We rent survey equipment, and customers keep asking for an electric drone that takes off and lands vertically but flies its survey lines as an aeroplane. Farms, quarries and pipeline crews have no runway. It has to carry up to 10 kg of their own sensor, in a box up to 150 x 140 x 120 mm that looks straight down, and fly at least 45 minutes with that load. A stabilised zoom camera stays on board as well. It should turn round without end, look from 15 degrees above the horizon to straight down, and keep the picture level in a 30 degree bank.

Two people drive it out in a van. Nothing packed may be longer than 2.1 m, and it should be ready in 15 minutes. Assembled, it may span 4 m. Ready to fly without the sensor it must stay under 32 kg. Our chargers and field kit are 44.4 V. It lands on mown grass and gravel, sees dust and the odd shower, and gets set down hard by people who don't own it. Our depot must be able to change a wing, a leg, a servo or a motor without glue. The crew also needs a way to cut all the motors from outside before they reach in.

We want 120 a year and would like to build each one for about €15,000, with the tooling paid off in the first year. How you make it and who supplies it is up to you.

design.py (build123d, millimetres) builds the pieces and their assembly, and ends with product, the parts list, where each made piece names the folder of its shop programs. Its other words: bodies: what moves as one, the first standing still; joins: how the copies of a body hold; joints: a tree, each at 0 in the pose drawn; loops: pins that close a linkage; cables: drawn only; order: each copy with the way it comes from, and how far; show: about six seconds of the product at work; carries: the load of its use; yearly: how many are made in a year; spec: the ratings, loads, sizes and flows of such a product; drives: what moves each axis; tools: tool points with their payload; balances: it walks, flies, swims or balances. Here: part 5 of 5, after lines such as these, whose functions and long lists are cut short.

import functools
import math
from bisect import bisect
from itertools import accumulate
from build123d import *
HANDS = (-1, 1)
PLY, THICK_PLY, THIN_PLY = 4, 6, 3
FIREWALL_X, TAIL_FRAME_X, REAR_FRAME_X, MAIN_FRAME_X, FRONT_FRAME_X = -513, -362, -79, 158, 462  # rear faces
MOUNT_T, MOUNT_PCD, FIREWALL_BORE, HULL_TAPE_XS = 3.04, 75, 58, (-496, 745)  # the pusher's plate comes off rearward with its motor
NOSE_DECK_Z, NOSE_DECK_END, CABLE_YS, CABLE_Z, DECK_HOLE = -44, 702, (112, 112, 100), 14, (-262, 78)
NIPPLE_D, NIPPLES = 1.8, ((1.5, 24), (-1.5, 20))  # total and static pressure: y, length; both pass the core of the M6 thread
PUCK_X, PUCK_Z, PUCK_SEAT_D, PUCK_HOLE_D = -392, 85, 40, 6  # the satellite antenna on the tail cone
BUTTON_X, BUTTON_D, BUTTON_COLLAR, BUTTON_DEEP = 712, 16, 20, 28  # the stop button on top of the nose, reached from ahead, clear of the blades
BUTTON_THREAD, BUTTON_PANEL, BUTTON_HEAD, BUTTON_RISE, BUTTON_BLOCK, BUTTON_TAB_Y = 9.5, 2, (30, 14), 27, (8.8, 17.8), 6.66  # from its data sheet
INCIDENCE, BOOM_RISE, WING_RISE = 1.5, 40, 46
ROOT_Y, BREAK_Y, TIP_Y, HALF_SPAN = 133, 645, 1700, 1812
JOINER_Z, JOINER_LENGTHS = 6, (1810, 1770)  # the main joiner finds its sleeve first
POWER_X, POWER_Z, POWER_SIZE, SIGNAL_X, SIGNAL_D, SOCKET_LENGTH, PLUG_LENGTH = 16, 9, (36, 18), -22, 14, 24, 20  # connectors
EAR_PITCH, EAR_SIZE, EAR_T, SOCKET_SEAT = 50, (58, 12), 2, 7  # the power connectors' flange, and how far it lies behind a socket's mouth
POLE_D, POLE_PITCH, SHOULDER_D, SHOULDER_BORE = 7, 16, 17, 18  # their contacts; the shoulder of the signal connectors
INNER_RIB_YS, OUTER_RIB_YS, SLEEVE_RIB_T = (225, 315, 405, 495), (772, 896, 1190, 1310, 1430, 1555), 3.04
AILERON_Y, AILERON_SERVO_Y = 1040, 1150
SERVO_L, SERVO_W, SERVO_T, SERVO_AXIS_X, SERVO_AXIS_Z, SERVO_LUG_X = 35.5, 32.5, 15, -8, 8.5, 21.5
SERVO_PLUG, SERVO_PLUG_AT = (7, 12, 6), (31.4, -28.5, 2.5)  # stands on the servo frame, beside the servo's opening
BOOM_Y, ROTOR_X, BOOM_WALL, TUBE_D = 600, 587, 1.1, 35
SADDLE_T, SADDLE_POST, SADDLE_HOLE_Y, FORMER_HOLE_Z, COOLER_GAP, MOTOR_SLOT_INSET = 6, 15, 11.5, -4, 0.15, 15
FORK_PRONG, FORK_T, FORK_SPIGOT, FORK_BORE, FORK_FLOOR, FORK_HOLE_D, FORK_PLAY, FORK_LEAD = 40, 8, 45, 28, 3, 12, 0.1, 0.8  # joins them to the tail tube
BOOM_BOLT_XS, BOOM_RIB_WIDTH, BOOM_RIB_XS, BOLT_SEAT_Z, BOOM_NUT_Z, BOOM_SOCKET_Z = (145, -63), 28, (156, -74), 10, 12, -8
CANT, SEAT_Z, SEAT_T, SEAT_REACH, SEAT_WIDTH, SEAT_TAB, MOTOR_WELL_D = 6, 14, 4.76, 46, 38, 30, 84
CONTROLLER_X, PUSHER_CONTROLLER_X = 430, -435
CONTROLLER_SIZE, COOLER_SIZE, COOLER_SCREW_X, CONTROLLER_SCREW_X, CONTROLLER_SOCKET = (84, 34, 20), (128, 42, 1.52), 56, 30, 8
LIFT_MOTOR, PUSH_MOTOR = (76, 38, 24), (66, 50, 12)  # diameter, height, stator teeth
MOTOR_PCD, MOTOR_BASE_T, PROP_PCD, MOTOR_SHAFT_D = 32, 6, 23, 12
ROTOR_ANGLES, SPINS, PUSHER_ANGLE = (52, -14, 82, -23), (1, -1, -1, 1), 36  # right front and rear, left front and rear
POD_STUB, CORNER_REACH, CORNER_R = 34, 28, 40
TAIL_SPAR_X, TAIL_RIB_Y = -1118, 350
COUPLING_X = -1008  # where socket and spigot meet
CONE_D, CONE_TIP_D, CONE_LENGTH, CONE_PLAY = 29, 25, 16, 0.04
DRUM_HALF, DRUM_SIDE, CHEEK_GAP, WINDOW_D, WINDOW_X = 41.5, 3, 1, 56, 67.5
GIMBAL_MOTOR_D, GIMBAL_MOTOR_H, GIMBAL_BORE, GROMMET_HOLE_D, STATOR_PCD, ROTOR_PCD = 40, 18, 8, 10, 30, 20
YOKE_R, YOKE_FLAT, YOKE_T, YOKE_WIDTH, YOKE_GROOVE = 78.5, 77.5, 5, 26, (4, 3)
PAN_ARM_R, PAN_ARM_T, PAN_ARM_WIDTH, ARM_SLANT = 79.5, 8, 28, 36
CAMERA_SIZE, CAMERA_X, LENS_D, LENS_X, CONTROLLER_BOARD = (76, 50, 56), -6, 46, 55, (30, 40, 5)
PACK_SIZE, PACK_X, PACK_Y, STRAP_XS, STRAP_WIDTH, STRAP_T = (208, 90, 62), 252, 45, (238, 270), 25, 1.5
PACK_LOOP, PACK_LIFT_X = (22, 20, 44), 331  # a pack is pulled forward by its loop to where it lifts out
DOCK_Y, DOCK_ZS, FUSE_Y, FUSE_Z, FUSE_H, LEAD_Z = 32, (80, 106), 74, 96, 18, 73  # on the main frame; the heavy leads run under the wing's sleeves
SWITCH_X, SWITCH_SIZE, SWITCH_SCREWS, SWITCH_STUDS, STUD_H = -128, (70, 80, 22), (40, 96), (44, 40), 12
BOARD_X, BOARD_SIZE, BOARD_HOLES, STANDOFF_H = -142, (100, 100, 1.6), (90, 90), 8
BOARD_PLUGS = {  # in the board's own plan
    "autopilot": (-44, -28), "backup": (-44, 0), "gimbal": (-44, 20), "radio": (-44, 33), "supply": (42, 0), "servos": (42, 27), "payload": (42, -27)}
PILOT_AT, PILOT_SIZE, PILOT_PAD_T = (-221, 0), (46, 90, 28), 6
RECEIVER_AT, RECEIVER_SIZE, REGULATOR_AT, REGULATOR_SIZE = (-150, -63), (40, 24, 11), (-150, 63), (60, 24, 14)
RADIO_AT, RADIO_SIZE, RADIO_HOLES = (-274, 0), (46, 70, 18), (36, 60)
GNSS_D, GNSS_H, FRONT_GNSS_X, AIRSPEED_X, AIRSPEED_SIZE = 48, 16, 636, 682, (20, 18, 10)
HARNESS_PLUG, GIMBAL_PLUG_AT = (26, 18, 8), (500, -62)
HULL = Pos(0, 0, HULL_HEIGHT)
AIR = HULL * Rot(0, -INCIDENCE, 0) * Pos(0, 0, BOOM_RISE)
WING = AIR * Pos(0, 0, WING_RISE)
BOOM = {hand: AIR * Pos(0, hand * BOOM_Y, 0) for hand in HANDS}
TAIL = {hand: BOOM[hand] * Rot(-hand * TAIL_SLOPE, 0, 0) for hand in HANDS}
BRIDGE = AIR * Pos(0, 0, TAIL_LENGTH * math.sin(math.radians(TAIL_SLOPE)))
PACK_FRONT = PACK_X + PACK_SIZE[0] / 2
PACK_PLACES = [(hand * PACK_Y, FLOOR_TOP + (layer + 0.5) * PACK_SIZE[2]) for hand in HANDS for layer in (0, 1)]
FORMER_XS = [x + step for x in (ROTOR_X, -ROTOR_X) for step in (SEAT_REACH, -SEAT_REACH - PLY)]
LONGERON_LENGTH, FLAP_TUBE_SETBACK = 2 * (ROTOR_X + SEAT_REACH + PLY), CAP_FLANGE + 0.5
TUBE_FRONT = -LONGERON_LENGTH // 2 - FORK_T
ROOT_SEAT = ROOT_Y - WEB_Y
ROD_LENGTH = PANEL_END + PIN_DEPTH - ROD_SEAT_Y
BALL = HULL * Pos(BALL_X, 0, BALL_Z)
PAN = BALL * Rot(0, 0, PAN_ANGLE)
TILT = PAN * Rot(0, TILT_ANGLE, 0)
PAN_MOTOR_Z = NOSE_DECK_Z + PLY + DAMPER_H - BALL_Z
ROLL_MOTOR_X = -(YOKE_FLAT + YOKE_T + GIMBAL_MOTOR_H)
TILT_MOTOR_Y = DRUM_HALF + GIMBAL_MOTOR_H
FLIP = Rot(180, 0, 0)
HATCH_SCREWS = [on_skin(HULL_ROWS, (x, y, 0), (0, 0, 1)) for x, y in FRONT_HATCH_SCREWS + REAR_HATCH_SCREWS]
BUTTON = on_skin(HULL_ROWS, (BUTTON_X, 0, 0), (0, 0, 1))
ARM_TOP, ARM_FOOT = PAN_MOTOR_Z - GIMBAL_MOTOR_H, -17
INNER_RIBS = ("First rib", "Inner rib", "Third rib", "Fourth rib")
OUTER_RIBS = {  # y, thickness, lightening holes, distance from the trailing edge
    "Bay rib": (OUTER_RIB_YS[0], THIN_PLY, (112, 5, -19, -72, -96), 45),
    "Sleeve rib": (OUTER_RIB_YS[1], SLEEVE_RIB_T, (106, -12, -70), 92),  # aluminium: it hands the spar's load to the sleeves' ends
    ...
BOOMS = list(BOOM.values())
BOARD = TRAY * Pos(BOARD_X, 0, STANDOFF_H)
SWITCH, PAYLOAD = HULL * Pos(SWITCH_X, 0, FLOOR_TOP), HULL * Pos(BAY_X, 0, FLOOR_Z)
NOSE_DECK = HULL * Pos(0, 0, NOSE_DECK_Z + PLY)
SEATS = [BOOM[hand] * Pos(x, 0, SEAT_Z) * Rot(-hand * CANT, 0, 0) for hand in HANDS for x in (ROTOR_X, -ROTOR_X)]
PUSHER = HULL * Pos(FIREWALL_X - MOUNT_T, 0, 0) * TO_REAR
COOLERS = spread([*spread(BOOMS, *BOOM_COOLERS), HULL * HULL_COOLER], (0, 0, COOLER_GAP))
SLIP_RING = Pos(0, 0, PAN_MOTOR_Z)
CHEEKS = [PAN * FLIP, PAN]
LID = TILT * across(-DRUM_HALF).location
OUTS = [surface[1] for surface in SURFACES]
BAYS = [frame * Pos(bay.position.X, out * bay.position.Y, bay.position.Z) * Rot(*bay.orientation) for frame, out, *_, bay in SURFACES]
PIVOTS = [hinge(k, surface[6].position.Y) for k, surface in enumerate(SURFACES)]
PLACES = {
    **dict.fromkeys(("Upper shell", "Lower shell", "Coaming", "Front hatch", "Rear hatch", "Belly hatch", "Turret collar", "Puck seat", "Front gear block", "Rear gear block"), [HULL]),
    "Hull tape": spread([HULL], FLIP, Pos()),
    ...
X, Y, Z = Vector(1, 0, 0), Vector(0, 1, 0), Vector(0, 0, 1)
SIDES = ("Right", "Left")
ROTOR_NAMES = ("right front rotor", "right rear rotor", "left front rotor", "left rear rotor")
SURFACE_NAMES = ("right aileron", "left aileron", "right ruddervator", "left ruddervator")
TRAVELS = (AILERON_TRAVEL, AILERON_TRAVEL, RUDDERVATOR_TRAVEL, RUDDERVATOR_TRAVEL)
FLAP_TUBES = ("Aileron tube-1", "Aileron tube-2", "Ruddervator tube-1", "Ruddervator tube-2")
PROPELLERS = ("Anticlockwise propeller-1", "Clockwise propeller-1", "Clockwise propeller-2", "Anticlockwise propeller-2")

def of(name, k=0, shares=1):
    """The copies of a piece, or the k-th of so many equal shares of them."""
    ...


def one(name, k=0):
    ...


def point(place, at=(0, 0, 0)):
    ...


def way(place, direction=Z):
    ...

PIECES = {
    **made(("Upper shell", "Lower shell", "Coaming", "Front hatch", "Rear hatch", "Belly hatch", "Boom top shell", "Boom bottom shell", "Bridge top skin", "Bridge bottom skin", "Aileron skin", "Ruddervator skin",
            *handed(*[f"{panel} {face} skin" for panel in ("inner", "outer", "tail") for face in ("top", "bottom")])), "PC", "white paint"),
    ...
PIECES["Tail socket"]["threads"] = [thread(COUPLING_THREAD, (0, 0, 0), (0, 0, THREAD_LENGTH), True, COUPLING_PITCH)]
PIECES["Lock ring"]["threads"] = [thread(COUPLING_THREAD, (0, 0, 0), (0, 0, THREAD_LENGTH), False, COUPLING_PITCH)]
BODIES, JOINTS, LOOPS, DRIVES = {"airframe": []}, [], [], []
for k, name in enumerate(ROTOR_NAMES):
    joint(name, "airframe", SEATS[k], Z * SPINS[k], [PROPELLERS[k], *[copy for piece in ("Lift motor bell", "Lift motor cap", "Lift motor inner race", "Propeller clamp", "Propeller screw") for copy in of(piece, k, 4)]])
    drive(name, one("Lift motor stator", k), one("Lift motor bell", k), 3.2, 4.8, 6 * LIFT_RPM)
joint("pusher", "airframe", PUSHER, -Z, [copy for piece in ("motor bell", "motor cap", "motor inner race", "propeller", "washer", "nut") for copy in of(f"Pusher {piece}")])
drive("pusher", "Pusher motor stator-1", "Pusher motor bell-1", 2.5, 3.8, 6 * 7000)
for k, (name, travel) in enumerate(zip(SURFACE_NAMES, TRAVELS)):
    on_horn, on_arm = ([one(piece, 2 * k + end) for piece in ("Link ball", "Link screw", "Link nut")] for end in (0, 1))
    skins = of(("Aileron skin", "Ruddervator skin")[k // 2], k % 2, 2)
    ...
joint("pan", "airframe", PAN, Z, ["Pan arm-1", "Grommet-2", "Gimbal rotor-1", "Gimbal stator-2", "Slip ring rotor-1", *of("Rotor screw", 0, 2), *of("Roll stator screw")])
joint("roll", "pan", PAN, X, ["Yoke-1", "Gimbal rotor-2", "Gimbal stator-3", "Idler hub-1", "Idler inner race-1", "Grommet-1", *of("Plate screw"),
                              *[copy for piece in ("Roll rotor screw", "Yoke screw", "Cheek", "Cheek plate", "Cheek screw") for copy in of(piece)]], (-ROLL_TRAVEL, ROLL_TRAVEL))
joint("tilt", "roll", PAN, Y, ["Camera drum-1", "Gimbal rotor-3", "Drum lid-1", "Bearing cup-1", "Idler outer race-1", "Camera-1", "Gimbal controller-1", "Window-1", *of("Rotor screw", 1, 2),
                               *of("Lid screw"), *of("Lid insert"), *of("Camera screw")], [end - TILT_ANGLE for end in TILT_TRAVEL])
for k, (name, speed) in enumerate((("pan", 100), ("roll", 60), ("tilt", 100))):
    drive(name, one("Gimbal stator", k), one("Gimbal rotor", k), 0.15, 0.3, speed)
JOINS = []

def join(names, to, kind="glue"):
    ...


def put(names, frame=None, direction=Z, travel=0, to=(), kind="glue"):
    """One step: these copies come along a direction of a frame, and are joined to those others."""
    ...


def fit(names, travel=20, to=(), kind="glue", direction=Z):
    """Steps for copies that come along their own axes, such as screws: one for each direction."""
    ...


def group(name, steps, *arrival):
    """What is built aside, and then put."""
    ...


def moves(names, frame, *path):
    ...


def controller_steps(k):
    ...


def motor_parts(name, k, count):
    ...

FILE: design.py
def surface_steps(k):
    skins, caps = of(("Aileron skin", "Ruddervator skin")[k // 2], k % 2, 2), of("End cap", k, 4)
    join([FLAP_TUBES[k], *caps], skins)
    steps = put(skins[0]) + group(f"{SURFACE_NAMES[k]} tube", put(FLAP_TUBES[k]) + fit(caps, 20, FLAP_TUBES[k], direction=-Z), PIVOTS[k], Z, 30)
    steps += put(skins[1], PIVOTS[k], Z, 30, skins[0]) + put(one("Horn", k), PIVOTS[k], -Z, 20, skins[0])
    for bush, cap in zip(of("Hinge bush", k, 4), caps):
        steps += fit(bush, 10, cap)
    return group(SURFACE_NAMES[k], steps, PIVOTS[k], Y * OUTS[k], 700)


def servo_steps(k):
    bay, root = BAYS[k], -Y * OUTS[k]
    return (put([one("Servo case", k), one("Servo arm", k)], bay, -Z, 40) + fit(of("Servo screw", k, 4), 30) + put(one("Servo cover", k), bay, -Z, 40) + fit(of("Cover screw", k, 4))
            + moves([one("Pushrod", k), *of("Link ball", k, 4)], bay, root * 6, -Z * 30) + fit(of("Link screw", k, 4)) + fit(of("Link nut", k, 4), 10))


def keel_steps():
    floor, stop, webs, main = "Floor-1", "Battery stop-1", of("Web"), "Main frame-1"
    steps = put(floor) + put(stop, HULL, Z, 20, floor)
    for k, (web, hand) in enumerate(zip(webs, HANDS)):
        steps += put(web, HULL, Y * hand, 20, [floor, stop]) + fit(of("Plug nut", 6 + 2 * k, 10), 10, web)
    panel = put(main) + fit(of("Plug nut")[:12], 10, main) + fit([*of("Battery dock"), *of("Main fuse")], 30) + fit(of("Plug screw")[:12])
    join(main, [floor, *webs])
    steps += group("main frame", panel, HULL, X, 330) + put("Rear frame-1", HULL, -X, 160, [floor, *webs]) + put("Front frame-1", HULL, X, 20, floor)
    steps += put("Nose deck-1", HULL, X, 20, "Front frame-1") + put("Rear deck-1", HULL, -X, 20, "Rear frame-1") + put("Tail frame-1", HULL, -X, 20, "Rear deck-1")
    steps += fit([*of("Stop nut"), *of("Switch nut"), *of("Payload nut")], 20, floor)
    steps += fit(of("Tray nut"), 20, "Rear deck-1") + fit("Harness connector-1", 20, "Nose deck-1") + fit("Harness connector-2", 20, "Rear frame-1")
    for k, block in enumerate(("Front gear block-1", "Rear gear block-1")):
        join(block, floor)
        steps += group(f"gear {k + 1}", put(block) + fit(of("Leg plate", k, 2), 20, block), HULL, -Z, 100)
    for tape, hand in zip(of("Hull tape"), HANDS):
        steps += put(tape, HULL, Y * hand, 20, "Rear deck-1")
    steps += [step for k in range(4) for step in put([one(part, k) for part in ("Damper foot", "Damper rubber", "Damper head")], HULL, Z, 30)]
    return steps + fit(of("Damper nut", 0, 2)) + put("Gimbal plate-1", HULL, Z, 30) + fit(of("Damper nut", 1, 2))


def tray_steps():
    tray = "Tray-1"
    return (put(tray) + put("Radio-1", HULL, Z, 20) + fit(of("Radio screw")) + put(of("Standoff"), HULL, Z, 20) + fit(of("Standoff screw", 0, 2))
            + put("Power board-1", HULL, Z, 20) + fit(of("Standoff screw", 1, 2)) + put(["Autopilot pad-1", "Receiver-1", "Servo regulator-1"], HULL, Z, 30, tray)
            + put("Autopilot-1", HULL, Z, 30, "Autopilot pad-1"))


def fuselage_steps():
    lower, upper, wall = "Lower shell-1", "Upper shell-1", "Firewall-1"
    frames, top_nuts, belly_nuts = [wall, "Tail frame-1", "Rear frame-1", "Main frame-1", "Front frame-1"], of("Hatch nut")[:len(HATCH_SCREWS)], of("Hatch nut")[len(HATCH_SCREWS):]
    roof = put(upper) + put("Coaming-1", HULL, -Z, 170, upper) + fit(top_nuts, 20, "Coaming-1")
    roof += fit(["Button body-1", "Button head-1"]) + fit("Button nut-1", direction=-Z) + fit("Button contacts-1", direction=-Z)
    join([*frames, *of("Hull tape"), "Nose deck-1", "Front gear block-1", "Rear gear block-1", *of("Web")], lower)
    join([lower, *frames, *of("Hull tape"), "Nose tip-1"], upper)
    sensors = ["GNSS receiver-1", "Airspeed sensor-1"]
    join(sensors, "Nose deck-1")
    steps = (put(lower) + fit([*of("Cooler nut", 4, 5), *belly_nuts, "Antenna socket-2"], 20, lower) + group("keel", keel_steps(), HULL, Z, 130)
             + group("firewall", put(wall) + fit(of("Mount nut"), 10, wall), HULL, Z, 60) + fit("Antenna socket-1", 20, lower)
             + put("Nose tip-1", HULL, Z, 30, lower)
             + group("roof", roof, HULL, Z, 170) + put("Turret collar-1", HULL, -Z, 50, lower) + put("Puck seat-1", HULL, Z, 20, upper) + fit("GNSS receiver-2", 20, "Puck seat-1")
             + put(["Main centre sleeve-1", "Rear centre sleeve-1"], WING, Y, 290, of("Web")))
    for k in (0, 1):
        steps += fit(one("Root spacer", k), 50, one("Web", k)) + fit(one("Root socket", k), 50, direction=-Z) + fit(of("Plug screw", 6 + 2 * k, 10))
    pusher = put("Pusher plate-1") + put(motor_parts("Pusher motor", 0, 1), PUSHER, Z, 30) + fit(of("Pusher motor screw"))
    return (steps + put(of("Leg"), HULL, -Z, 30) + fit(of("Leg screw"), 30) + group("pusher drive", pusher, PUSHER, Z, 30) + fit(of("Mount screw"), 70)
            + controller_steps(4) + moves(sensors, HULL, Z * 30, -X * 150, Z * 200) + put("Main switch-1", HULL, Z, 240) + fit(of("Switch screw"))
            + group("tray", tray_steps(), HULL, Z, 170) + fit(of("Tray screw")))


def gimbal_steps():
    def cheek(k, carried, travel):
        steps = put(carried) + put(one("Cheek plate", k), CHEEKS[k], Y, 10) + fit(of("Plate screw", k, 2)) + (fit("Grommet-1", 6, "Cheek plate-2") if k else [])
        steps += put(one("Cheek", k), CHEEKS[k], Y, 40) + fit(of("Cheek screw", k, 2), 30)
        return group(f"cheek {k + 1}", steps, CHEEKS[k], Y, travel)

    lid = (put("Drum lid-1") + fit("Bearing cup-1", 10, "Drum lid-1") + put(["Idler outer race-1", "Idler inner race-1"], LID, Z, 10) + put("Camera-1", TILT, Y, 20) + fit(of("Camera screw"), 30)
           + put("Gimbal controller-1", TILT, Y, 10, "Camera-1"))
    join("Idler outer race-1", "Bearing cup-1", "press")
    yoke = put("Yoke-1") + put(["Gimbal stator-2", "Gimbal rotor-2"], PAN, -X, 20) + fit(of("Roll rotor screw"))
    arm = put("Pan arm-1") + fit("Grommet-2", 6, "Pan arm-1") + put(["Gimbal stator-1", "Gimbal rotor-1"], PAN, Z, 20) + fit(of("Rotor screw", 0, 2))
    arm += put(["Slip ring case-1", "Slip ring rotor-1"], PAN, Z, 30) + fit(of("Slip ring screw"))
    return (put("Camera drum-1") + fit(of("Lid insert"), 20, "Camera drum-1", "press") + fit("Window-1", 20, "Camera drum-1") + cheek(1, ["Gimbal stator-3", "Gimbal rotor-3"], 40)
            + fit(of("Rotor screw", 1, 2), 90) + group("drum lid", lid, LID, Z, 90) + fit(of("Lid screw")) + cheek(0, "Idler hub-1", 40)
            + group("yoke", yoke, PAN, -X, 60) + fit(of("Yoke screw")) + group("pan arm", arm, PAN, -X, 130) + fit(of("Roll stator screw")))


def inner_wing_steps(k):
    side, out = SIDES[k], Y * HANDS[k]
    bottom, top, tape, boom_rib = (f"{side} {piece}-1" for piece in ("inner bottom skin", "inner top skin", "inner nose tape", "boom rib"))
    root, end = one("Root rib", k), one("Break rib", k)
    ribs, sleeves = [root, *[one(name, k) for name in INNER_RIBS], boom_rib], [one("Main inner sleeve", k), one("Rear inner sleeve", k)]
    join(end, bottom)
    return (put(bottom) + put(tape, WING, Z, 30, bottom) + put(ribs, WING, Z, 50, bottom)
            + group(f"{side.lower()} end rib", put(end) + put(one("Signal socket", k), WING, -out, 30, end), WING, Z, 50) + put(sleeves, WING, out, 540, [*ribs, end])
            + fit([one("Root nut", k), *of("Plug nut", 7 + 2 * k, 10)], 20, root) + fit(of("Boom nut", k, 2), 30, boom_rib) + put(top, WING, Z, 50, [bottom, tape, *ribs, end])
            + fit(one("Power plug", k), 50) + fit(of("Plug screw", 7 + 2 * k, 10)) + fit(one("Boom socket", k), 40) + fit(of("Boom plug screw", 2 * k, 4)))


def outer_wing_steps(k):
    side, out = SIDES[k], Y * HANDS[k]
    bottom, top, tape, tip, frame = (f"{side} {piece}-1" for piece in ("outer bottom skin", "outer top skin", "outer nose tape", "wing tip", "aileron servo frame"))
    root = one("Break rib", k + 2)
    ribs, spars = [one(name, k) for name in OUTER_RIBS], [one("Wing spar", k), one("Aileron spar", k)]
    pins = of("Hinge pin", k, 2)
    lower_cap, upper_cap = of("Spar cap", k, 2)
    join([root, *ribs, *spars], bottom)
    join([root, *ribs], spars[0])
    steps = (put(bottom) + put(tape, WING, Z, 30, bottom) + group(f"{side.lower()} spar", put(spars[0]) + put(lower_cap, WING, X, 10, spars[0]), WING, Z, 50)
             + put([*ribs, frame], WING, Z, 50) + put(one("Servo plug", k), BAYS[k], Z, 20, frame) + put(spars[1], WING, Z, 50) + put(upper_cap, WING, Z, 20, spars[0])
             + group(f"{side.lower()} break rib", put(root) + put([one("Tongue", k), one("Signal plug", k)], WING, out, 80, root), WING, -out, 40))
    for which in ("Main", "Rear"):
        sleeve = one(f"{which} outer sleeve", k)
        join(sleeve, [root, *ribs[:2]])
        steps += group(f"{side} {which} sleeve".lower(), put(sleeve) + fit(one(f"{which} stopper", k), 15, sleeve), WING, -out, 300)
    return (steps + put(top, WING, Z, 50, [bottom, tape, root, *ribs, *spars]) + fit(pins[0], 20, one("Hinge rib", k)) + surface_steps(k)
            + group(f"{side.lower()} tip", put(tip) + fit(pins[1], 20, tip), WING, out, 40) + fit(of("Tip screw", k, 2)) + servo_steps(k))


def boom_steps(k):
    boom, bottom, top, pylon, tube_, socket = BOOMS[k], one("Boom bottom shell", k), one("Boom top shell", k), f"{SIDES[k]} pylon-1", one("Tail tube", k), one("Tail socket", k)
    formers = [one(name, k) for name in ("Nose former", "Front former", "Rear former", "Neck former")]
    saddles, longerons, tapes, fork = of("Saddle", k, 2), of("Longeron", k, 2), of("Boom tape", k, 2), one("Tail fork", k)
    frame = put(longerons[0])
    for n, end in enumerate((X, -X)):
        seat = one("Motor seat", 2 * k + n)
        frame += put(saddles[n], boom, end, 600) + fit(one("Boom dowel", 2 * k + n), 90, saddles[n], direction=-Z)
        frame += group(f"mount {2 * k + n + 1}", put(seat) + put(formers[2 * n], boom, X, 10, seat) + put(formers[2 * n + 1], boom, -X, 10, seat), boom, end, 120)
    frame += put(longerons[1], boom, X, LONGERON_LENGTH + 20) + put(fork, boom, -X, 50, longerons) + put(tube_, boom, -X, 60, fork)
    for tape, hand in zip(tapes, HANDS):
        frame += put(tape, boom, Y * hand, 20)
    join([tube_, *tapes], bottom)
    join([*formers, *saddles], [bottom, *longerons])
    steps = put(bottom) + fit(of("Cooler nut")[4 * k:4 * k + 4], 40, bottom) + group(f"{SIDES[k].lower()} boom frame", frame, boom, Z, 50)
    steps += put(top, boom, Z, 60, [bottom, tube_, *tapes, *formers, *saddles]) + put(pylon, boom, Z, 40, top) + fit(one("Power plug", k + 2), 40) + fit(of("Boom plug screw", 2 * k + 1, 4))
    join(socket, tube_)
    steps += group(f"{SIDES[k].lower()} socket", put(socket) + put(one("Signal socket", k + 2), boom, X, 70, socket), boom, -X, 60) + put(one("Ring brake", k), boom, -X, 40)
    for n in (2 * k, 2 * k + 1):
        steps += controller_steps(n) + put(motor_parts("Lift motor", n, 4), SEATS[n], Z, 40) + fit(of("Lift motor screw", n, 4), 60)
    return steps


def tail_panel_steps(k):
    side, panel, out = SIDES[k], TAIL[HANDS[k]], Y * OUTS[k + 2]
    bottom, top, frame = (f"{side} {piece}-1" for piece in ("tail bottom skin", "tail top skin", "ruddervator servo frame"))
    pod, corner, spigot, tape, rod, screw = (one(name, k) for name in ("Tail pod", "Tail corner", "Tail spigot", "Tail nose tape", "Hinge rod", "Rod screw"))
    inside = [one("Tail spar", k), one("Ruddervator spar", k), one("Tail rib", k)]
    coupling = put(spigot) + put(one("Signal plug", k + 2), panel, -X, 120, spigot) + put(one("Lock ring", k), panel, -X, 130)
    join(spigot, pod)
    return (put(bottom) + put([*inside[:2], frame, tape], panel, Z, 30, bottom) + put(one("Servo plug", k + 2), BAYS[k + 2], Z, 20, frame) + put(inside[2], panel, Z, 30, bottom) + put(top, panel, Z, 30, [bottom, tape, *inside])
            + put(pod, panel, -out, 80, [bottom, top, inside[0]]) + fit(one("Rod insert", k), 20, pod, "press") + surface_steps(k + 2) + put(corner, panel, out, 80, [bottom, top, inside[0]])
            + group(f"{side.lower()} hinge rod", put(rod) + fit(screw, 20, rod), panel, -out, ROD_LENGTH + 10) + group(f"{side.lower()} spigot", coupling, panel, X, 70) + servo_steps(k + 2))


def tail_steps():
    bottom, top, spar, tape = "Bridge bottom skin-1", "Bridge top skin-1", "Bridge spar-1", "Bridge nose tape-1"
    steps = put(bottom) + put([spar, tape], BRIDGE, Z, 30, bottom) + put(top, BRIDGE, Z, 30, [bottom, spar, tape])
    join(of("Tail corner"), [bottom, top, spar])
    for k, hand in enumerate(HANDS):
        steps += group(f"{SIDES[k].lower()} tail panel", tail_panel_steps(k), BRIDGE, Y * hand, 80)
    return steps + fit(of("Bridge screw"))


def field_steps():
    steps = []
    for which in ("Main", "Rear"):
        steps += group(f"{which.lower()} joiner", put(f"{which} joiner-1") + fit(of(f"{which} joiner nose"), 20, f"{which} joiner-1"), WING, Y, 1070)
    for k, (side, hand) in enumerate(zip(SIDES, HANDS)):
        join(f"{side} aileron servo frame-1", f"{side} outer bottom skin-1")
        steps += (group(f"{side.lower()} inner wing", inner_wing_steps(k), WING, Y * hand, 840) + moves(one("Hand screw", k), WING, -Y * hand * 90, Z * 26, -X * 70, Z * 80)
                  + group(f"{side.lower()} boom", boom_steps(k), WING, -Z, 40) + fit(of("Boom bolt", k, 2), 80)
                  + group(f"{side.lower()} outer wing", outer_wing_steps(k), WING, Y * hand, 330) + fit(one("Lock screw", k), 40))
    steps += group("tail", tail_steps(), AIR, -X, 60)
    for k in range(4):
        steps += put(PROPELLERS[k], SEATS[k], Z, 20) + fit(one("Propeller clamp", k)) + fit(of("Propeller screw", k, 4))
    steps += put("Pusher propeller-1", PUSHER, Z, 40) + fit("Pusher washer-1") + fit("Pusher nut-1") + fit("Pitot tube-1", 40) + fit(["Front antenna-1", "Rear antenna-1"])
    for k in (0, 2, 1, 3):
        steps += moves(one("Battery pack", k), HULL, X * (PACK_LIFT_X - PACK_X), Z * 240)
    join(of("Battery strap"), "Floor-1", "tie")  # the straps close by hook and loop
    join(of("Payload strap"), "Payload plate-1", "tie")
    steps += [{"put": of("Battery strap"), "in_place": "tied"}] + group("end stop", put("End stop-1") + put("Stop pad-1", HULL, -X, 10, "End stop-1"), HULL, Z, 240) + fit(of("Stop screw"))
    steps += group("payload", put("Payload plate-1") + [{"put": of("Payload strap"), "in_place": "tied"}], HULL, -Z, 60) + fit(of("Payload screw"), 40)
    steps += group("belly hatch", put("Belly hatch-1") + fit("Window-2", 10, "Belly hatch-1"), HULL, -Z, 30)
    for plug, dock in zip(of("Battery plug"), of("Battery dock")):  # last of all, with the stop button pressed; the sprung contacts grip
        steps += moves(plug, HULL, X * 90, Z * 100)
        join(plug, dock, "press")
    return steps + put(["Front hatch-1", "Rear hatch-1"], HULL, Z, 60) + fit(of("Hatch screw"))


join("Slip ring rotor-1", "Gimbal rotor-1")  # a dab of silicone and its own leads turn it
ORDER = fuselage_steps() + group("gimbal", gimbal_steps(), HULL, -Z, 100) + fit(of("Pan stator screw")) + field_steps()

# Cables. Rails:
#   On each side two packs are in series (8 AWG): lower dock's plus, 200 A fuse, upper dock's minus. Both strings go to the supply studs of the main switch.
#   From its load studs 8 AWG runs through root plug and boom plug to each boom (180 A at most), 10 AWG on to its two 100 A controllers, and 10 AWG to the pusher's controller.
#   Each controller feeds the three phases of its motor, reads the motor's angle sensor to park the blades, and takes its command from the autopilot.
#   The leads at the controllers and the pusher have slack, so that they are plugged in outside the skin.
# The main switch closes only while the stop button's contact is closed and the autopilot asks for it; it reports voltage and current. The button cuts all five motors.
# Its fused tap, which stays on, feeds the power board; there each converter and each 44.4 V outlet has a fuse of its own:
#   5 V, 2 A, twice: two converters, to the autopilot's two inputs, by three-way plugs that fit no 12 V outlet. It feeds the receiver, both GNSS receivers and the airspeed sensor.
#   12 V, 2.5 A: to the radio, and through the gimbal's connector and slip ring to the three gimbal motors (drivers and encoders built in), controller and camera.
#   44.4 V, 5 A: to the servo regulator. Its 7.4 V, 15 A from either channel (12 A with all four servos stalled), goes to the autopilot's servo rail,
#     and from there with the signals through the root, wing, boom and tail plugs, on pins of their own, to the four servos.
#   44.4 V, 3 A: to the payload's connector.
# Pulling the battery plugs isolates the aircraft.
# Each grey lead is several cores in one sheath, and the signal cores of servos and gimbal motors run beside their red and black pair undrawn

CABLES = []
POLES, SIGNAL = ("red rubber", "black rubber"), "grey rubber"


def run(frame, hand, *stops, body="airframe"):
    """Points (x, y, z, direction) along a cable in a frame, mirrored for hand -1."""
    return [[body, point(frame, (x, hand * y, z)), way(frame, Vector(d.X, hand * d.Y, d.Z))] for x, y, z, d in stops]


def cable(d, finish, *runs):
    CABLES.append({"d": d, "finish": finish, "through": [stop for stops in runs for stop in stops]})


def pair(d, *runs):
    """A red and a black supply core side by side, which the signal cores follow."""
    for finish, side in zip(POLES, HANDS):
        cable(d, finish, [[body, [round(v, 3) for v in Vector(at) + Vector(heading).cross(Vector(1, 2, 4)).normalized() * (side * 0.55 * d)], heading] for stops in runs for body, at, heading in stops])


def from_plug(name):
    return run(BOARD, 1, (*BOARD_PLUGS[name], BOARD_SIZE[2] + 9, Z))


def from_unit(place, size, x, y, z, direction):
    """From the outside of a unit; x and y are shares of its half length and half width, z of its height."""
    return run(place, 1, (x * size[0] / 2, y * size[1] / 2, z * size[2], direction))


def from_pilot(*at):
    return from_unit(PLACES["Autopilot"][0], PILOT_SIZE, *at)


def from_radio(*at):
    return from_unit(PLACES["Radio"][0], RADIO_SIZE, *at)


def from_stud(end, pole, direction):
    """From the main switch's supply (end 1) or load side; pole 1 is plus."""
    return run(SWITCH, 1, (end * SWITCH_STUDS[0] / 2, pole * SWITCH_STUDS[1] / 2, SWITCH_SIZE[2] + STUD_H / 2 + 3, direction))


def over_the_bay(hand, y):
    """From the main switch up the rear frame and forward under the rear sleeve."""
    x = REAR_FRAME_X + PLY + 9
    return run(HULL, hand, (x - 22, y, -32, X), (x, y, -10, Z), (x, y, LEAD_Z - 22, Z), (x + 22, y, LEAD_Z, X))


def through_deck(hand, step, direction):
    return run(HULL, hand, (DECK_HOLE[0] + step, DECK_HOLE[1], 0, direction))


def to_nose(hand, step):
    return run(HULL, hand, *[(x + PLY / 2, y, CABLE_Z + step, X) for x, y in zip((REAR_FRAME_X, MAIN_FRAME_X, FRONT_FRAME_X), CABLE_YS)])


def at_controller(k, end, y):
    """Out of the socket at one end of a controller, and on along x that way."""
    x, top = end * CONTROLLER_SCREW_X, CONTROLLER_SIZE[2]
    return run(COOLERS[k] * FLIP, 1, (x, y, top - CONTROLLER_SOCKET, Z), (x + end * 18, y, top + 14, X * end))


def at_servo_plug(k, end):
    """At the root (end -1) or tip end of the plug in a servo's bay."""
    x, y, z = SERVO_PLUG_AT
    return run(BAYS[k], OUTS[k], (x, y + end * SERVO_PLUG[1] / 2, z + SERVO_PLUG[2] / 2, Y))


def reversed_run(stops):
    return [[body, at, [-v for v in direction]] for body, at, direction in stops[::-1]]


DOCK_X, PLUG_X = (MAIN_FRAME_X + PLY + SOCKET_SEAT + step for step in (-SOCKET_LENGTH, PLUG_LENGTH))
PLUG_Y, PLUG_Z = ROOT_Y - EAR_T + PLUG_LENGTH, WING_RISE + BOOM_SOCKET_Z - PLUG_LENGTH
ROOT_BACK, BOOM_ENTRY = ROOT_Y - EAR_T - ROOT_SEAT - 4, (BOOM_Y - POWER_SIZE[1] / 2, BOOM_SOCKET_Z + SOCKET_LENGTH - 5)
for k, hand in enumerate(HANDS):
    boom = BOOM[hand]
    for (_, pack_z), z, key, y in zip(PACK_PLACES, DOCK_ZS, (1, -1), (PACK_Y + 35, PACK_Y + 20)):  # the lower and the upper pack
        for finish, pole in zip(POLES, (1, -1)):
            side = key * pole
            cable(6, finish, run(HULL, hand, (PACK_FRONT, y + 3.5 * side, pack_z, X), (PACK_FRONT + 26, y + 3.5 * side, pack_z + 30, Z), (PACK_FRONT - 10, y + 3.5 * side - 6, z, -X),
                                 (PLUG_X, DOCK_Y + side * POLE_PITCH / 2, z, -X)))
        cable(6, POLES[0], run(HULL, hand, (DOCK_X, DOCK_Y + POLE_PITCH / 2, z, -X), (DOCK_X - 24, (DOCK_Y + POLE_PITCH / 2 + FUSE_Y) / 2, z, Y), (MAIN_FRAME_X - FUSE_H, FUSE_Y, FUSE_Z - 10 * key, X)))
    for finish, pole, z in zip(POLES, (1, -1), DOCK_ZS[::-1]):
        far = pole != hand
        cable(6, finish, from_stud(1, pole, X + Y * hand * far + Z * far / 2), over_the_bay(hand, 24 - 4 * pole), run(HULL, hand, (80, 24 - 6 * pole, LEAD_Z, X), (DOCK_X, DOCK_Y - POLE_PITCH / 2, z, X)))
        cable(6, finish, from_stud(-1, pole, Y * hand + Z * far / 2), over_the_bay(hand, 52 - 4 * pole), run(WING, hand, (POWER_X + pole * POLE_PITCH / 2, ROOT_BACK, POWER_Z, Y)))
        cable(6, finish, run(WING, hand, (POWER_X + pole * POLE_PITCH / 2, PLUG_Y, POWER_Z, Y), *[(POWER_X + 4 + 4 * pole, y, POWER_Z - 2, Y) for y in INNER_RIB_YS[::3]],
                             (POWER_X + pole * POLE_PITCH / 2, *BOOM_ENTRY, Y)))
    cable(4, SIGNAL, from_pilot(0.5, 0.7 * hand, 1, Z), run(HULL, hand, (BOARD_X, 38, 56, X), (REAR_FRAME_X, 38, 54, X), (-20, 38, 78, X + Z)), run(WING, hand, (POWER_X, ROOT_BACK, POWER_Z + 4, Y)))
    cable(3, SIGNAL, run(WING, hand, (POWER_X, PLUG_Y, POWER_Z + 4, Y), *[(POWER_X + 4, y, POWER_Z + 6, Y) for y in INNER_RIB_YS[::3]], (POWER_X, *BOOM_ENTRY, Y)))
    cable(3, SIGNAL, run(WING, hand, (POWER_X, PLUG_Y, POWER_Z - 4, Y), *[(SIGNAL_X + 4, y, POWER_Z - 1, Y) for y in INNER_RIB_YS[::3]], (SIGNAL_X, BREAK_Y - SOCKET_LENGTH, JOINER_Z, Y)))
    pair(1.5, run(WING, hand, (SIGNAL_X, BREAK_Y + PLUG_LENGTH, JOINER_Z, Y), *[(SIGNAL_X + 4, y, JOINER_Z + 2, Y) for y, *_ in OUTER_RIBS.values() if y < AILERON_Y]), at_servo_plug(k, -1))
    for n, (end, saddle) in enumerate(zip((1, -1), BOOM_BOLT_XS)):
        for d, finish, y, z in ((5, POLES[0], 1, -8), (5, POLES[1], -1, -8), (2.5, SIGNAL, 1, 2)):
            cable(d, finish, run(boom, 1, (POWER_X + end * (7 + z / 2), 4 * y, PLUG_Z, -Z), (saddle, SADDLE_HOLE_Y * y, z, X * end)), reversed_run(at_controller(2 * k + n, -end, y * (2 - z))))
        for d, finish, y in (*[(3.5, POLES[1], y) for y in (-5.5, -1.5, 2.5)], (2, SIGNAL, 6.5)):  # three phases and the angle sensor
            cable(d, finish, at_controller(2 * k + n, end, y), run(boom, 1, (end * (ROTOR_X - SEAT_REACH - PLY / 2), y, FORMER_HOLE_Z, X * end)),
                  run(SEATS[2 * k + n], 1, *[(-end * (LIFT_MOTOR[0] / 2 - MOTOR_SLOT_INSET + 0.5), y, z, Z) for z in (-SEAT_T, MOTOR_BASE_T + 2)]))
    cable(3, SIGNAL, run(boom, 1, (POWER_X, -6, PLUG_Z, -Z), (BOOM_BOLT_XS[1], -SADDLE_HOLE_Y, 2, -X), (-CONTROLLER_X, -15, 8, -X), (FORMER_XS[2], -9.5, FORMER_HOLE_Z, -X),
                         (FORMER_XS[3], 0, FORMER_HOLE_Z / 2, -X), (TUBE_FRONT - FORK_SPIGOT, 0, 0, -X), (COUPLING_X + CONE_LENGTH + SOCKET_LENGTH, 0, 0, -X)))
    pair(1.5, run(TAIL[hand], -hand, (COUPLING_X + CONE_LENGTH - PLUG_LENGTH, 0, 0, -X), (TAIL_SPAR_X - 4, 0, 0, -X), (TAIL_SPAR_X - 30, POD_STUB, 0, Y)), at_servo_plug(k + 2, -1))
    for n in (k, k + 2):  # the servos' own leads
        pair(1.5, at_servo_plug(n, 1), run(BAYS[n], OUTS[n], (SERVO_L / 2, -12, SERVO_AXIS_Z + 3, -X)))

for finish, pole in zip(POLES, (1, -1)):
    cable(5, finish, from_stud(-1, pole, -X), run(HULL, 1, (TAIL_FRAME_X, 8 * pole, -30, -X)), reversed_run(at_controller(4, 1, 8 * pole)))
for d, finish, y in (*[(3.5, POLES[1], y) for y in (-5.5, -1.5, 2.5)], (2, SIGNAL, 6)):
    slot = MOTOR_SLOT_INSET - PUSH_MOTOR[0] / 2 - 1
    cable(d, finish, at_controller(4, -1, y), run(PUSHER, 1, (slot, y, -MOUNT_T - THICK_PLY, Z), (slot, y, MOTOR_BASE_T + 2, Z)))
cable(2.5, SIGNAL, from_pilot(-0.7, 1, 0.7, Y), through_deck(1, 0, -Z), run(HULL, 1, (TAIL_FRAME_X, 0, -24, -X)), reversed_run(at_controller(4, 1, 0)))
pair(2.5, from_unit(SWITCH, SWITCH_SIZE, 1, 0, 0.5, X), run(HULL, 1, (REAR_FRAME_X + 14, 0, -30, Z), (REAR_FRAME_X + 14, 0, 24, Z), (REAR_FRAME_X, 0, 40, -X)), reversed_run(from_plug("supply")))
cable(3, SIGNAL, from_unit(SWITCH, SWITCH_SIZE, -0.3, -1, 0.6, -Y), run(HULL, -1, (SWITCH_X - 40, 92, 0, Z)), reversed_run(from_pilot(0.8, -1, 0.8, -Y)))
for finish, side in zip(POLES, HANDS):  # the stop button's loop
    tab = (BUTTON_BLOCK[0] / 2, side * BUTTON_TAB_Y)
    cable(1.5, finish, from_unit(SWITCH, SWITCH_SIZE, -0.3, 1, 0.6 + side / 20, Y), run(HULL, 1, (SWITCH_X, 92 + side, 0, X + Z)), to_nose(1, side),
          run(HULL * BUTTON, 1, (-10, side, -BUTTON_DEEP - 20, X), (*tab, -BUTTON_DEEP - 5, Z)))
for name, y in (("autopilot", -0.35), ("backup", 0)):
    cable(3, SIGNAL, from_plug(name), run(HULL, 1, (PILOT_AT[0] + 22, 0.7 * y * PILOT_SIZE[1], 54, -X)), reversed_run(from_pilot(0.2, y, 1, Z)))
pair(2, from_plug("servos"), run(HULL, 1, (BOARD_X + 44, 46, 38, Y)), reversed_run(from_unit(PLACES["Servo regulator"][0], REGULATOR_SIZE, 1, 0, 0.7, X)))
pair(2.5, from_unit(PLACES["Servo regulator"][0], REGULATOR_SIZE, -1, 0, 0.5, -X), reversed_run(from_pilot(0.5, 1, 0.2, Y)))
cable(3, SIGNAL, from_plug("payload"), run(HULL, -1, (REAR_FRAME_X, 10, 50, X)), reversed_run(from_unit(PLACES["Harness connector"][1], HARNESS_PLUG, -0.5, -1, 0.5, -Y)))
cable(3, SIGNAL, from_plug("radio"), run(HULL, 1, (PILOT_AT[0], 22, 62, -X)), reversed_run(from_radio(0, 0.5, 1, Z)))
cable(3, SIGNAL, from_radio(0.4, -0.5, 1, Z), reversed_run(from_pilot(-1, -0.4, 0.8, -X)))
cable(2.5, SIGNAL, from_unit(PLACES["Receiver"][0], RECEIVER_SIZE, -1, 0, 0.6, -X), reversed_run(from_pilot(0.4, -1, 0.2, -Y)))
cable(3, SIGNAL, run(HULL, 1, (PUCK_X, 0, PUCK_Z, -Z), (PUCK_X, 0, PUCK_Z - 14, -Z), (TAIL_FRAME_X, 0, 40, X)), reversed_run(from_pilot(-1, 0, 0.8, -X)))
cable(3, SIGNAL, from_pilot(0, 1, 0.7, Y), to_nose(1, 4.5), run(NOSE_DECK, 1, (FRONT_GNSS_X - 30, 58, 22, X), (FRONT_GNSS_X, GNSS_D / 2, 6, -Y)))
cable(2.5, SIGNAL, from_pilot(0.4, 1, 0.7, Y), to_nose(1, -4.5), run(NOSE_DECK, 1, (FRONT_GNSS_X, 48, 26, X), (AIRSPEED_X, AIRSPEED_SIZE[1] / 2, 6, -Y)))
for y, length in NIPPLES:  # total and static pressure
    cable(3, "clear", run(NOSE_DECK, 1, (AIRSPEED_X + AIRSPEED_SIZE[0] / 2, 3 * y, 6, X)), run(PLACES["Pitot tube"][0], 1, (0, y, -length, Z)))
cable(2, POLES[1], from_radio(0.7, -1, 0.8, -Y), run(HULL, -1, (BOARD_X, 84, 14, X)), to_nose(-1, -4), run(PLACES["Antenna socket"][0], 1, (6, 0, 24, -X), (0, 0, 10, -Z)))
cable(2, POLES[1], from_radio(0, -1, 0.5, -Y), through_deck(-1, -2, -Z), run(PLACES["Antenna socket"][1], 1, (0, 0, 10, -Z)))
GIMBAL_PLUG = PLACES["Harness connector"][0]
cable(3, SIGNAL, from_plug("gimbal"), run(HULL, -1, (BOARD_X - 20, 20, 42, X + Y), (BOARD_X + 20, 92, 26, X)), to_nose(-1, 0), reversed_run(from_unit(GIMBAL_PLUG, HARNESS_PLUG, -0.6, 0, 1, Z)))
cable(3, SIGNAL, from_radio(0.4, -1, 0.8, -Y), run(HULL, -1, (BOARD_X, 92, 20, X)), to_nose(-1, 4), reversed_run(from_unit(GIMBAL_PLUG, HARNESS_PLUG, -0.2, 0, 1, Z)))
cable(4, SIGNAL, from_unit(GIMBAL_PLUG, HARNESS_PLUG, 0.4, 0, 1, Z), run(BALL * SLIP_RING, 1, (-22, -30, 44, X + Y), (0, 0, 20, -Z)))
pair(1, from_unit(GIMBAL_PLUG, HARNESS_PLUG, 1, 0, 0.6, X), run(BALL * SLIP_RING, 1, (0, -GIMBAL_MOTOR_D / 2, -2.5, Y)))


def down_the_arm(y):
    r = PAN_ARM_R + 3
    groove = [(-r * math.sin(a), y, r * math.cos(a), -X * math.cos(a) - Z * math.sin(a)) for a in map(math.radians, (14, ARM_SLANT))]
    return run(PAN, 1, (0, y, PAN_MOTOR_Z - 12, -Z), (0, y, ARM_TOP - 10, -Z), *groove, (ROLL_MOTOR_X + 9, y, 35, groove[1][3]), body="pan")


def round_the_yoke(r):
    y, groove = YOKE_R + 1 - r, [(-r * math.cos(a), r * math.sin(a), 0, X * math.sin(a) + Y * math.cos(a)) for a in map(math.radians, (6, 22, 35))]
    return (run(PAN, 1, (ROLL_MOTOR_X - 4, y, 12, -Z), (ROLL_MOTOR_X + 5, y, -1, X), body="pan")
            + run(PAN, 1, (-r - 4, y, 0, X), *groove, (-43, r - 27, 0, X + Y / 2), body="roll"))


pair(1, down_the_arm(-2.2), run(PAN, 1, (ROLL_MOTOR_X + 2.5, -2.2, GIMBAL_MOTOR_D / 2, -Z), body="pan"))
pair(1, down_the_arm(2.2), round_the_yoke(YOKE_R), run(PAN, 1, (-GIMBAL_MOTOR_D / 2, TILT_MOTOR_Y - 2.5, 0, X), body="roll"))
pair(1, down_the_arm(0), round_the_yoke(YOKE_R + 1.8), run(PAN, 1, (-30, TILT_MOTOR_Y + 5, 0, X + Y / 2), (0, TILT_MOTOR_Y, 0, -Y), body="roll"),
      run(TILT, 1, (1.5, DRUM_HALF - 5, 0, -Y), (CAMERA_X + 1, CAMERA_SIZE[1] / 2 + 3, 0, -X), body="tilt"))


def pose(turns, roll, pitch, pan, lean, tilt, seconds, push=0):
    """The rotors' and the pusher's turns from where they park (along the booms, and level), the shares of aileron and elevator travel, and the gimbal's angles."""
    rotors = {name: 360 * turns - spin * angle for name, spin, angle in zip(ROTOR_NAMES, SPINS, ROTOR_ANGLES)}
    servos = {f"{name} servo": share * travel for name, share, travel in zip(SURFACE_NAMES, (roll, -roll, pitch, pitch), TRAVELS)}
    return {"move": {**rotors, "pusher": 360 * push - PUSHER_ANGLE, **servos, "pan": pan, "roll": lean, "tilt": tilt}, "seconds": seconds, "steady": True}


product = {
    "name": "VTOL fixed-wing survey drone",
    "yearly": 120,
    "pieces": PIECES,
    "bodies": BODIES,
    "joins": JOINS,
    "joints": JOINTS,
    "loops": LOOPS,
    "drives": DRIVES,
    "tools": [{"on": "Payload plate-1", "at": point(PAYLOAD), "payload_kg": 10}],
    "balances": True,
    "cables": CABLES,
    "order": ORDER,
    "show": [pose(2, 0, 0, 90, 0, 0, 1.2), pose(4, 0, 1, 90, 0, 80, 1.2, 1), pose(5, 1, -1, 40, 30, 60, 1.2, 3), pose(5, -1, 0.5, 150, -30, 40, 1.4, 6), pose(5, 0, 0, 0, 0, 0, 1.4, 9)],
    "carries": [{"on": ["Payload plate-1"], "newtons": 100}],
    "spec": {"grams": 25000, "volts": 44.4},
}
